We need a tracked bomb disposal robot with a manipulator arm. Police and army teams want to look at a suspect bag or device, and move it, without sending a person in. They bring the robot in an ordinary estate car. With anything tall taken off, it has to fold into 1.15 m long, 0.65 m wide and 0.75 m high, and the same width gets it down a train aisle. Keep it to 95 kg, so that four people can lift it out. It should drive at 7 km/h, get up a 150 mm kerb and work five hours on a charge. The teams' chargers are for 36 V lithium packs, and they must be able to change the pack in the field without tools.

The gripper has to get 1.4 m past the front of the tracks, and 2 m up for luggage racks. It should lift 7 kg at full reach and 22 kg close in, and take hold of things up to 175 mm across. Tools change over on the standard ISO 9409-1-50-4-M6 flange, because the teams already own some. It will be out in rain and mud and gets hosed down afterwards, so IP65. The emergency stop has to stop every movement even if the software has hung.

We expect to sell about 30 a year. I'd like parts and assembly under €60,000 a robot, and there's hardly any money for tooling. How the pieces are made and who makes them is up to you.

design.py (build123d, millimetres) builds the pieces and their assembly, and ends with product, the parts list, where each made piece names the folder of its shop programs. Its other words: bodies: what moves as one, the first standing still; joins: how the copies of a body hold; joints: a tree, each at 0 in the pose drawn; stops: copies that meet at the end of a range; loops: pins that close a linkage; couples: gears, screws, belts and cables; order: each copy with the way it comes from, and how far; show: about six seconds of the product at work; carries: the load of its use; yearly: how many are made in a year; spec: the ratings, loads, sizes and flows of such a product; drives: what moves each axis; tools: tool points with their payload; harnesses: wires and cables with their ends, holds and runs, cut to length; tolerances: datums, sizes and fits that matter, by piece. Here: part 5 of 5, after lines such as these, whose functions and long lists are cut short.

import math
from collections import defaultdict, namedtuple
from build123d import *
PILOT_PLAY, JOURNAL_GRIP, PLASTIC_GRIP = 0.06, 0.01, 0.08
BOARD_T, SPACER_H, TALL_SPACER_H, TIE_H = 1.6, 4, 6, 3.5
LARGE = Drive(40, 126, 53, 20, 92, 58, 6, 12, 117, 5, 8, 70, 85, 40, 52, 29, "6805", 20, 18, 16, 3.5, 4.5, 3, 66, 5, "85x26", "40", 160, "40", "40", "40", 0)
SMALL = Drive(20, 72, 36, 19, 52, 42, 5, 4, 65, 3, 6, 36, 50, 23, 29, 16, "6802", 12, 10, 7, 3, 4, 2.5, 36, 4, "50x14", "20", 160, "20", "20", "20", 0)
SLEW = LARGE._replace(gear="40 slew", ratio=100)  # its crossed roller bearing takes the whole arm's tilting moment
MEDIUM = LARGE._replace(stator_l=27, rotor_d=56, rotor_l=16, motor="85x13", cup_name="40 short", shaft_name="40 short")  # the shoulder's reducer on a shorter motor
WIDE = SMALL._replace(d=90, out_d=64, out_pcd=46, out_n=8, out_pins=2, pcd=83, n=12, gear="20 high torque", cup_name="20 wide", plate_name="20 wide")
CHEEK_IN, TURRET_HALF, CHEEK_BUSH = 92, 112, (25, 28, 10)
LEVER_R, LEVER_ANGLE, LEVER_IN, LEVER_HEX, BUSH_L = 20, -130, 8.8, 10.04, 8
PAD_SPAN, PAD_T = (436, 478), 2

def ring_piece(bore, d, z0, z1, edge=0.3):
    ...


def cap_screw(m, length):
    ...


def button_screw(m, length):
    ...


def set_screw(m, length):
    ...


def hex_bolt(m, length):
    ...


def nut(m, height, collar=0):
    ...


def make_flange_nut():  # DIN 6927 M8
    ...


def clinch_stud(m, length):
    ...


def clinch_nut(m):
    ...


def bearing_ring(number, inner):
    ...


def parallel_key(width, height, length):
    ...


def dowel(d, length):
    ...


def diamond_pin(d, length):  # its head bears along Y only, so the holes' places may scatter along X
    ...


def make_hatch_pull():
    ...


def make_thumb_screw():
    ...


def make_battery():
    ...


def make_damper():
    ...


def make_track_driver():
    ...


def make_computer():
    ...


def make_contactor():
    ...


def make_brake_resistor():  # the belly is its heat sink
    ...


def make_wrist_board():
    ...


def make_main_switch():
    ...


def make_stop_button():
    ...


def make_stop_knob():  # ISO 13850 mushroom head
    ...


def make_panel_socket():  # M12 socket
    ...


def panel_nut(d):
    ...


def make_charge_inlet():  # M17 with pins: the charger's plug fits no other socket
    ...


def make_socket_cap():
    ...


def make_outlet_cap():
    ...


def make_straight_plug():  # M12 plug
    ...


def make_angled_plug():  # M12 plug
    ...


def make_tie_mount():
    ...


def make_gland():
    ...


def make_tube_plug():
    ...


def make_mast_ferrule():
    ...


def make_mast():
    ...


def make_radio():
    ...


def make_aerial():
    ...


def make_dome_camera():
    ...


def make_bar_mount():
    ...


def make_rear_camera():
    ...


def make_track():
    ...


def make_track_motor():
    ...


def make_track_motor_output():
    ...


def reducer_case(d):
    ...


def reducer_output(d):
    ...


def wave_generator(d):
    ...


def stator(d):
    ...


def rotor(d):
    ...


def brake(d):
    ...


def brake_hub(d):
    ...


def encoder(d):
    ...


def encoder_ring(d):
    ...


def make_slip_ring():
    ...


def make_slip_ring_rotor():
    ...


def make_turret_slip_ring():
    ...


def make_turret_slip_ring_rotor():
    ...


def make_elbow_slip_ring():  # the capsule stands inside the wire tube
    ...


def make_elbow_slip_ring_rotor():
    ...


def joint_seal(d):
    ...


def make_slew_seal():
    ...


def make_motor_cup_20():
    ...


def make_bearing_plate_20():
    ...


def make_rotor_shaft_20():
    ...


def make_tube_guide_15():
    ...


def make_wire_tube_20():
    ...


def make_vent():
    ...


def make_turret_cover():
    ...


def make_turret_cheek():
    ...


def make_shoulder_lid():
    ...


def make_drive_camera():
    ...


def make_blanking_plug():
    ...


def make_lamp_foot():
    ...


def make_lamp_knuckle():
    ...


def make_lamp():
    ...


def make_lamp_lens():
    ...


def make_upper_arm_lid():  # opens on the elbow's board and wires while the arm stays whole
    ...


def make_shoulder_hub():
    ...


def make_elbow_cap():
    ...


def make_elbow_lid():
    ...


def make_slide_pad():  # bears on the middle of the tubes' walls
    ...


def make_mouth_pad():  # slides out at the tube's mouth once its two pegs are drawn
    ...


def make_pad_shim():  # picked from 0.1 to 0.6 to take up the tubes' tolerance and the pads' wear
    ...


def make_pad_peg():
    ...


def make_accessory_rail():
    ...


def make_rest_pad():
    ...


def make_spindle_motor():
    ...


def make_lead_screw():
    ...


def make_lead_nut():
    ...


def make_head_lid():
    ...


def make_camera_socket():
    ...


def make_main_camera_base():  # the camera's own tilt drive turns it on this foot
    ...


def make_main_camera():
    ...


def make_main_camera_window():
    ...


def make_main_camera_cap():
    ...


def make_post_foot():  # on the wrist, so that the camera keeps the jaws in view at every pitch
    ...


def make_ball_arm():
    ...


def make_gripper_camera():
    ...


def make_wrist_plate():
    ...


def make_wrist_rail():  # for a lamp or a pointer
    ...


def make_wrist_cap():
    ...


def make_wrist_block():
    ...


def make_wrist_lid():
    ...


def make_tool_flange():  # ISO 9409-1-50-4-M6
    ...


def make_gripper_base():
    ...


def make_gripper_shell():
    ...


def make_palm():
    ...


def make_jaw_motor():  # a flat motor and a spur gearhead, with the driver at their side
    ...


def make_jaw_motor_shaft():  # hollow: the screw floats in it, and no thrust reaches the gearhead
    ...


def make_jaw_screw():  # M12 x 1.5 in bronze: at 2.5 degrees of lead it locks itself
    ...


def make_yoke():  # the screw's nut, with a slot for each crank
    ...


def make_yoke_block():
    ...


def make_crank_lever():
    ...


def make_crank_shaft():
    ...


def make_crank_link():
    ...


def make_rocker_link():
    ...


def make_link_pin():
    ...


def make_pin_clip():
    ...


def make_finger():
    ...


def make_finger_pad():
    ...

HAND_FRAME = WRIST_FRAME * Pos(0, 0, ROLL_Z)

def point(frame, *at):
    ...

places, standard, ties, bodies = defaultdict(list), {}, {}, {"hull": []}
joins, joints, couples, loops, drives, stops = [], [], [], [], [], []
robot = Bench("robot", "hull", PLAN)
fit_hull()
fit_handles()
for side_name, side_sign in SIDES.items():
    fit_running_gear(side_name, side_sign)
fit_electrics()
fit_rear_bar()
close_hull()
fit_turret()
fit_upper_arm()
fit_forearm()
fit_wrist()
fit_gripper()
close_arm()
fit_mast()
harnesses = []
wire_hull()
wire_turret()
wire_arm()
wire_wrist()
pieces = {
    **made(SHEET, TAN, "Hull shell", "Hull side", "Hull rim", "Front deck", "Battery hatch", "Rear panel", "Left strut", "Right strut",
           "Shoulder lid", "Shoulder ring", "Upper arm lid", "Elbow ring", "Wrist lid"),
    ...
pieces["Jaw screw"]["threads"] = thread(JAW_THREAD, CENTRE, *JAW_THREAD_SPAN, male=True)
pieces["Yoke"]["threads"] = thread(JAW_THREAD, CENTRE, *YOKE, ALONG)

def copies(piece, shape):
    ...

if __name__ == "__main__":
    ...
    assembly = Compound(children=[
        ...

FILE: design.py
        *copies("Pad shim", make_pad_shim()),  # Pad shim
        *copies("Slide pad", make_slide_pad()),  # Slide pad
        *copies("Mouth pad", make_mouth_pad()),  # Mouth pad
        *copies("Pad peg", make_pad_peg()),  # Pad peg
        *copies("Accessory rail", make_accessory_rail()),  # Accessory rail
        *copies("Rest pad", make_rest_pad()),  # Rest pad
        *copies("Wrist plate", make_wrist_plate()),  # Wrist plate
        *copies("Motor cup 20", make_motor_cup_20()),  # Motor cup 20
        *copies("Rotor shaft 20", make_rotor_shaft_20()),  # Rotor shaft 20
        *copies("Bearing plate 20", make_bearing_plate_20()),  # Bearing plate 20
        *copies("Tube guide 15", make_tube_guide_15()),  # Tube guide 15
        *copies("Wire tube 20", make_wire_tube_20()),  # Wire tube 20
        *copies("Wrist board", make_wrist_board()),  # Wrist board
        *copies("Wrist block", make_wrist_block()),  # Wrist block
        *copies("Tool flange", make_tool_flange()),  # Tool flange
        *copies("Gripper base", make_gripper_base()),  # Gripper base
        *copies("Gripper shell", make_gripper_shell()),  # Gripper shell
        *copies("Jaw screw", make_jaw_screw()),  # Jaw screw
        *copies("Yoke", make_yoke()),  # Yoke
        *copies("Palm", make_palm()),  # Palm
        *copies("Crank shaft", make_crank_shaft()),  # Crank shaft
        *copies("Crank lever", make_crank_lever()),  # Crank lever
        *copies("Yoke block", make_yoke_block()),  # Yoke block
        *copies("Crank link", make_crank_link()),  # Crank link
        *copies("Rocker link", make_rocker_link()),  # Rocker link
        *copies("Link pin", make_link_pin()),  # Link pin
        *copies("Finger", make_finger()),  # Finger
        *copies("Finger pad", make_finger_pad()),  # Finger pad
        *copies("Wrist cap", make_wrist_cap()),  # Wrist cap
        *copies("Wrist lid", make_wrist_lid()),  # Wrist lid
        *copies("Head lid", make_head_lid()),  # Head lid
        *copies("Camera socket", make_camera_socket()),  # Camera socket
        *copies("Post foot", make_post_foot()),  # Post foot
        *copies("Elbow lid", make_elbow_lid()),  # Elbow lid
        *copies("Upper arm lid", make_upper_arm_lid()),  # Upper arm lid
        *copies("Elbow cap", make_elbow_cap()),  # Elbow cap
        *copies("Shoulder hub", make_shoulder_hub()),  # Shoulder hub
        *copies("Turret cheek", make_turret_cheek()),  # Turret cheek
        *copies("Lamp foot", make_lamp_foot()),  # Lamp foot
        *copies("Lamp knuckle", make_lamp_knuckle()),  # Lamp knuckle
        *copies("Shoulder lid", make_shoulder_lid()),  # Shoulder lid
        *copies("Turret cover", make_turret_cover()),  # Turret cover
        *copies("Mast ferrule", make_mast_ferrule()),  # Mast ferrule
        *copies("Mast", make_mast()),  # Mast
        *copies("Clinch nut M6", clinch_nut(6)),  # Clinch nut M6
        *copies("Clinch nut M8", clinch_nut(8)),  # Clinch nut M8
        *copies("Stud M10x25", clinch_stud(10, 25)),  # Stud M10x25
        *copies("Bearing 6205 outer", bearing_ring("6205", False)),  # Bearing 6205 outer
        *copies("Bearing 6205 inner", bearing_ring("6205", True)),  # Bearing 6205 inner
        *copies("Shaft seal", ring_piece(34.6, 52, 0, 7)),  # Shaft seal
        *copies("Key 8x7x25", parallel_key(8, 7, 25)),  # Key 8x7x25
        *copies("Track motor", make_track_motor()),  # Track motor
        *copies("Track motor output", make_track_motor_output()),  # Track motor output
        *copies("Lock nut M6", nut(6, 5.2, 1.8)),  # Lock nut M6
        *copies("Nut M8", nut(8, 6.8)),  # Nut M8
        *copies("Bearing F6001 outer", bearing_ring("F6001", False)),  # Bearing F6001 outer
        *copies("Bearing F6001 inner", bearing_ring("F6001", True)),  # Bearing F6001 inner
        *copies("Flange nut", make_flange_nut()),  # Flange nut
        *copies("Track", make_track()),  # Track
        *copies("Track driver", make_track_driver()),  # Track driver
        *copies("Tie mount", make_tie_mount()),  # Tie mount
        *copies("Damper", make_damper()),  # Damper
        *copies("Board spacer", ring_piece(3.2, 6, 0, SPACER_H, 0)),  # Board spacer
        *copies("Tall board spacer", ring_piece(3.2, 6, 0, TALL_SPACER_H, 0)),  # Tall board spacer
        *copies("Computer", make_computer()),  # Computer
        *copies("Contactor", make_contactor()),  # Contactor
        *copies("Brake resistor", make_brake_resistor()),  # Brake resistor
        *copies("Main switch", make_main_switch()),  # Main switch
        *copies("Stop button", make_stop_button()),  # Stop button
        *copies("Stop knob", make_stop_knob()),  # Stop knob
        *copies("Panel nut M22", panel_nut(22)),  # Panel nut M22
        *copies("Panel socket", make_panel_socket()),  # Panel socket
        *copies("Charge inlet", make_charge_inlet()),  # Charge inlet
        *copies("Panel nut M16", panel_nut(16)),  # Panel nut M16
        *copies("Socket cap", make_socket_cap()),  # Socket cap
        *copies("Bar mount", make_bar_mount()),  # Bar mount
        *copies("Tube plug", make_tube_plug()),  # Tube plug
        *copies("Battery", make_battery()),  # Battery
        *copies("Hatch pull", make_hatch_pull()),  # Hatch pull
        *copies("Thumb screw", make_thumb_screw()),  # Thumb screw
        *copies("Bearing 6805 outer", bearing_ring("6805", False)),  # Bearing 6805 outer
        *copies("Bearing 6805 inner", bearing_ring("6805", True)),  # Bearing 6805 inner
        *copies("Stator 85x26", stator(LARGE)),  # Stator 85x26
        *copies("Rotor 85x26", rotor(LARGE)),  # Rotor 85x26
        *copies("Reducer case 40 slew", reducer_case(SLEW)),  # Reducer case 40 slew
        *copies("Reducer output 40 slew", reducer_output(SLEW)),  # Reducer output 40 slew
        *copies("Wave generator 40 slew", wave_generator(SLEW)),  # Wave generator 40 slew
        *copies("Brake 25", brake(MEDIUM)),  # Brake 25
        *copies("Brake hub 25", brake_hub(MEDIUM)),  # Brake hub 25
        *copies("Encoder 25", encoder(MEDIUM)),  # Encoder 25
        *copies("Encoder ring 25", encoder_ring(MEDIUM)),  # Encoder ring 25
        *copies("Slew seal", make_slew_seal()),  # Slew seal
        *copies("Vent", make_vent()),  # Vent
        *copies("Reducer case 40", reducer_case(LARGE)),  # Reducer case 40
        *copies("Reducer output 40", reducer_output(LARGE)),  # Reducer output 40
        *copies("Wave generator 40", wave_generator(LARGE)),  # Wave generator 40
        *copies("Joint seal 40", joint_seal(LARGE)),  # Joint seal 40
        *copies("Drive camera", make_drive_camera()),  # Drive camera
        *copies("Blanking plug", make_blanking_plug()),  # Blanking plug
        *copies("Stator 85x13", stator(MEDIUM)),  # Stator 85x13
        *copies("Rotor 85x13", rotor(MEDIUM)),  # Rotor 85x13
        *copies("Joint seal 40 short", joint_seal(MEDIUM)),  # Joint seal 40 short
        *copies("Outlet cap", make_outlet_cap()),  # Outlet cap
        *copies("Spindle motor", make_spindle_motor()),  # Spindle motor
        *copies("Lead screw", make_lead_screw()),  # Lead screw
        *copies("Lead nut", make_lead_nut()),  # Lead nut
        *copies("Stud M4x12", clinch_stud(4, 12)),  # Stud M4x12
        *copies("Gland", make_gland()),  # Gland
        *copies("Lock nut M4", nut(4, 3.2, 1.8)),  # Lock nut M4
        *copies("Bearing 6802 outer", bearing_ring("6802", False)),  # Bearing 6802 outer
        *copies("Bearing 6802 inner", bearing_ring("6802", True)),  # Bearing 6802 inner
        *copies("Stator 50x14", stator(SMALL)),  # Stator 50x14
        *copies("Rotor 50x14", rotor(SMALL)),  # Rotor 50x14
        *copies("Reducer case 20 high torque", reducer_case(WIDE)),  # Reducer case 20 high torque
        *copies("Reducer output 20 high torque", reducer_output(WIDE)),  # Reducer output 20 high torque
        *copies("Wave generator 20 high torque", wave_generator(WIDE)),  # Wave generator 20 high torque
        *copies("Joint seal 20 wide", joint_seal(WIDE)),  # Joint seal 20 wide
        *copies("Washer M5", ring_piece(5.3, 10, 0, 1, 0)),  # Washer M5
        *copies("Reducer case 20", reducer_case(SMALL)),  # Reducer case 20
        *copies("Reducer output 20", reducer_output(SMALL)),  # Reducer output 20
        *copies("Wave generator 20", wave_generator(SMALL)),  # Wave generator 20
        *copies("Brake 15", brake(SMALL)),  # Brake 15
        *copies("Brake hub 15", brake_hub(SMALL)),  # Brake hub 15
        *copies("Encoder 15", encoder(SMALL)),  # Encoder 15
        *copies("Encoder ring 15", encoder_ring(SMALL)),  # Encoder ring 15
        *copies("Joint seal 20", joint_seal(SMALL)),  # Joint seal 20
        *copies("Slip ring", make_slip_ring()),  # Slip ring
        *copies("Slip ring rotor", make_slip_ring_rotor()),  # Slip ring rotor
        *copies("Turret slip ring", make_turret_slip_ring()),  # Turret slip ring
        *copies("Turret slip ring rotor", make_turret_slip_ring_rotor()),  # Turret slip ring rotor
        *copies("Elbow slip ring", make_elbow_slip_ring()),  # Elbow slip ring
        *copies("Elbow slip ring rotor", make_elbow_slip_ring_rotor()),  # Elbow slip ring rotor
        *copies("Crank bush", ring_piece(10, 12.03, 0, BUSH_L)),  # Crank bush
        *copies("Bearing 3200 outer", bearing_ring("3200", False)),  # Bearing 3200 outer
        *copies("Bearing 3200 inner", bearing_ring("3200", True)),  # Bearing 3200 inner
        *copies("Thick washer M5", ring_piece(5.3, 15, 0, 2, 0)),  # Thick washer M5
        *copies("Jaw motor", make_jaw_motor()),  # Jaw motor
        *copies("Jaw motor shaft", make_jaw_motor_shaft()),  # Jaw motor shaft
        *copies("Lever pin", dowel(6.01, 26)),  # Lever pin
        *copies("Wide washer M4", ring_piece(4.3, 12, 0, 1, 0)),  # Wide washer M4
        *copies("Pin clip", make_pin_clip()),  # Pin clip
        *copies("Ball arm", make_ball_arm()),  # Ball arm
        *copies("Gripper camera", make_gripper_camera()),  # Gripper camera
        *copies("Main camera", make_main_camera()),  # Main camera
        *copies("Main camera window", make_main_camera_window()),  # Main camera window
        *copies("Main camera cap", make_main_camera_cap()),  # Main camera cap
        *copies("Main camera base", make_main_camera_base()),  # Main camera base
        *copies("Cheek bush", ring_piece(CHEEK_BUSH[0], CHEEK_BUSH[1] + PLASTIC_GRIP / 2, 0, CHEEK_BUSH[2])),  # Cheek bush
        *copies("Lamp", make_lamp()),  # Lamp
        *copies("Lamp lens", make_lamp_lens()),  # Lamp lens
        *copies("Rear camera", make_rear_camera()),  # Rear camera
        *copies("Radio", make_radio()),  # Radio
        *copies("Dome camera", make_dome_camera()),  # Dome camera
        *copies("Aerial", make_aerial()),  # Aerial
        *copies("Straight plug", make_straight_plug()),  # Straight plug
        *copies("Angled plug", make_angled_plug()),  # Angled plug
        *copies("Cap screw M6x45", cap_screw(6, 45)),  # Cap screw M6x45
        *copies("Button screw M8x55", button_screw(8, 55)),  # Button screw M8x55
        *copies("Button screw M8x25", button_screw(8, 25)),  # Button screw M8x25
        *copies("Cap screw M6x20", cap_screw(6, 20)),  # Cap screw M6x20
        *copies("Cap screw M6x25", cap_screw(6, 25)),  # Cap screw M6x25
        *copies("Cap screw M8x20", cap_screw(8, 20)),  # Cap screw M8x20
        *copies("Cap screw M6x35", cap_screw(6, 35)),  # Cap screw M6x35
        *copies("Hex bolt M8x60", hex_bolt(8, 60)),  # Hex bolt M8x60
        *copies("Cap screw M10x40", cap_screw(10, 40)),  # Cap screw M10x40
        *copies("Cap screw M6x60", cap_screw(6, 60)),  # Cap screw M6x60
        *copies("Button screw M5x12", button_screw(5, 12)),  # Button screw M5x12
        *copies("Button screw M4x8", button_screw(4, 8)),  # Button screw M4x8
        *copies("Cap screw M3x10", cap_screw(3, 10)),  # Cap screw M3x10
        *copies("Cap screw M4x8", cap_screw(4, 8)),  # Cap screw M4x8
        *copies("Button screw M4x10", button_screw(4, 10)),  # Button screw M4x10
        *copies("Button screw M5x10", button_screw(5, 10)),  # Button screw M5x10
        *copies("Hex bolt M6x45", hex_bolt(6, 45)),  # Hex bolt M6x45
        *copies("Set screw M6x12", set_screw(6, 12)),  # Set screw M6x12
        *copies("Cap screw M8x35", cap_screw(8, 35)),  # Cap screw M8x35
        *copies("Cap screw M3x20", cap_screw(3, 20)),  # Cap screw M3x20
        *copies("Cap screw M2.5x10", cap_screw(2.5, 10)),  # Cap screw M2.5x10
        *copies("Diamond pin 5x20", diamond_pin(5, 20)),  # Diamond pin 5x20
        *copies("Cap screw M5x50", cap_screw(5, 50)),  # Cap screw M5x50
        *copies("Cap screw M8x40", cap_screw(8, 40)),  # Cap screw M8x40
        *copies("Dowel 6x12", dowel(6, 12)),  # Dowel 6x12
        *copies("Cap screw M8x25", cap_screw(8, 25)),  # Cap screw M8x25
        *copies("Cap screw M6x16", cap_screw(6, 16)),  # Cap screw M6x16
        *copies("Cap screw M6x18", cap_screw(6, 18)),  # Cap screw M6x18
        *copies("Cap screw M4x35", cap_screw(4, 35)),  # Cap screw M4x35
        *copies("Cap screw M3x6", cap_screw(3, 6)),  # Cap screw M3x6
        *copies("Dowel 6x10", dowel(6, 10)),  # Dowel 6x10
        *copies("Cap screw M2.5x20", cap_screw(2.5, 20)),  # Cap screw M2.5x20
        *copies("Diamond pin 4x20", diamond_pin(4, 20)),  # Diamond pin 4x20
        *copies("Cap screw M3x30", cap_screw(3, 30)),  # Cap screw M3x30
        *copies("Cap screw M4x25", cap_screw(4, 25)),  # Cap screw M4x25
        *copies("Cap screw M5x12", cap_screw(5, 12)),  # Cap screw M5x12
        *copies("Cap screw M6x12", cap_screw(6, 12)),  # Cap screw M6x12
        *copies("Cap screw M4x30", cap_screw(4, 30)),  # Cap screw M4x30
        *copies("Cap screw M5x16", cap_screw(5, 16)),  # Cap screw M5x16
        *copies("Set screw M5x12", set_screw(5, 12)),  # Set screw M5x12
        *copies("Cap screw M4x20", cap_screw(4, 20)),  # Cap screw M4x20
        *copies("Cap screw M8x60", cap_screw(8, 60)),  # Cap screw M8x60
        *copies("Button screw M4x12", button_screw(4, 12)),  # Button screw M4x12
        *copies("Cap screw M2.5x12", cap_screw(2.5, 12)),  # Cap screw M2.5x12
        *copies("Cap screw M3x12", cap_screw(3, 12)),  # Cap screw M3x12
        *copies("Diamond pin 5x12", diamond_pin(5, 12)),  # Diamond pin 5x12
        *copies("Diamond pin 6x12", diamond_pin(6, 12)),  # Diamond pin 6x12
        *copies("Cap screw M4x16", cap_screw(4, 16)),  # Cap screw M4x16
        *copies("Cap screw M6x40", cap_screw(6, 40)),  # Cap screw M6x40
        *copies("Wrist rail", make_wrist_rail()),  # Wrist rail
    ])

product = {
    "name": "Tracked bomb disposal robot",
    "yearly": 30,
    "pieces": pieces,
    "bodies": bodies,
    # Cap screws are class 12.9. Threads without a lock nut take threadlocker; the faces of the arm's covers, of tube spigots and of
    # all that is bolted through the hull take liquid sealant; lead screws and pins are greased. None of these is listed
    "joins": joins,
    "tolerances": {"together": [["Inner tube", "Wrist head"]]},  # their pin holes are drilled and reamed in one jig, and the two stay a pair
    "joints": joints,  # each range is the axis' own; the controller must keep the arm off the hull and the mast
    "stops": stops,
    "loops": loops,
    "couples": couples,
    "drives": drives,
    "harnesses": harnesses,
    # Load chart: within 45 degrees of ahead, 7 kg with the telescope in and 5 kg with it out; further round, 3 kg and 1 kg; 22 kg close in at the front.
    # At a standstill on hard, level ground it also lets through a short lift of 7 kg at full reach, straight ahead.
    # The controller works out the centre of mass from encoders, motor currents and the tilt sensor, and stops a move that would leave the chart.
    "tools": [{"on": "Palm-1", "at": point(HAND_FRAME, sum(PAD_SPAN) / 2, 0, 0), "payload_kg": 7}],
    "carries": [{"on": ["Finger-1", "Finger-2"], "newtons": 216}],  # a short lift, which the brakes then hold
    "order": robot.steps,
    "show": [
        {"move": {"left track": 360, "right track": 360, "jaws": 23}, "seconds": 1.5},
        {"move": {"shoulder": -70, "elbow": 30, "wrist": 20, "camera tilt": 36, "hand roll": 90}, "seconds": 2},
        {"move": {"telescope": 200}, "seconds": 1},
        {"move": {"jaws": 8}, "seconds": 0.7},
        {"move": {"shoulder": -20, "elbow": 25, "wrist": 40, "camera tilt": 56, "telescope": 60, "turret": 50}, "seconds": 2},
    ],
    "spec": {"grams": 95000, "volts": 36, "ip": 65, "run_hours": 5, "mates": [["Tool flange-1", "PCD 50"]]},
}
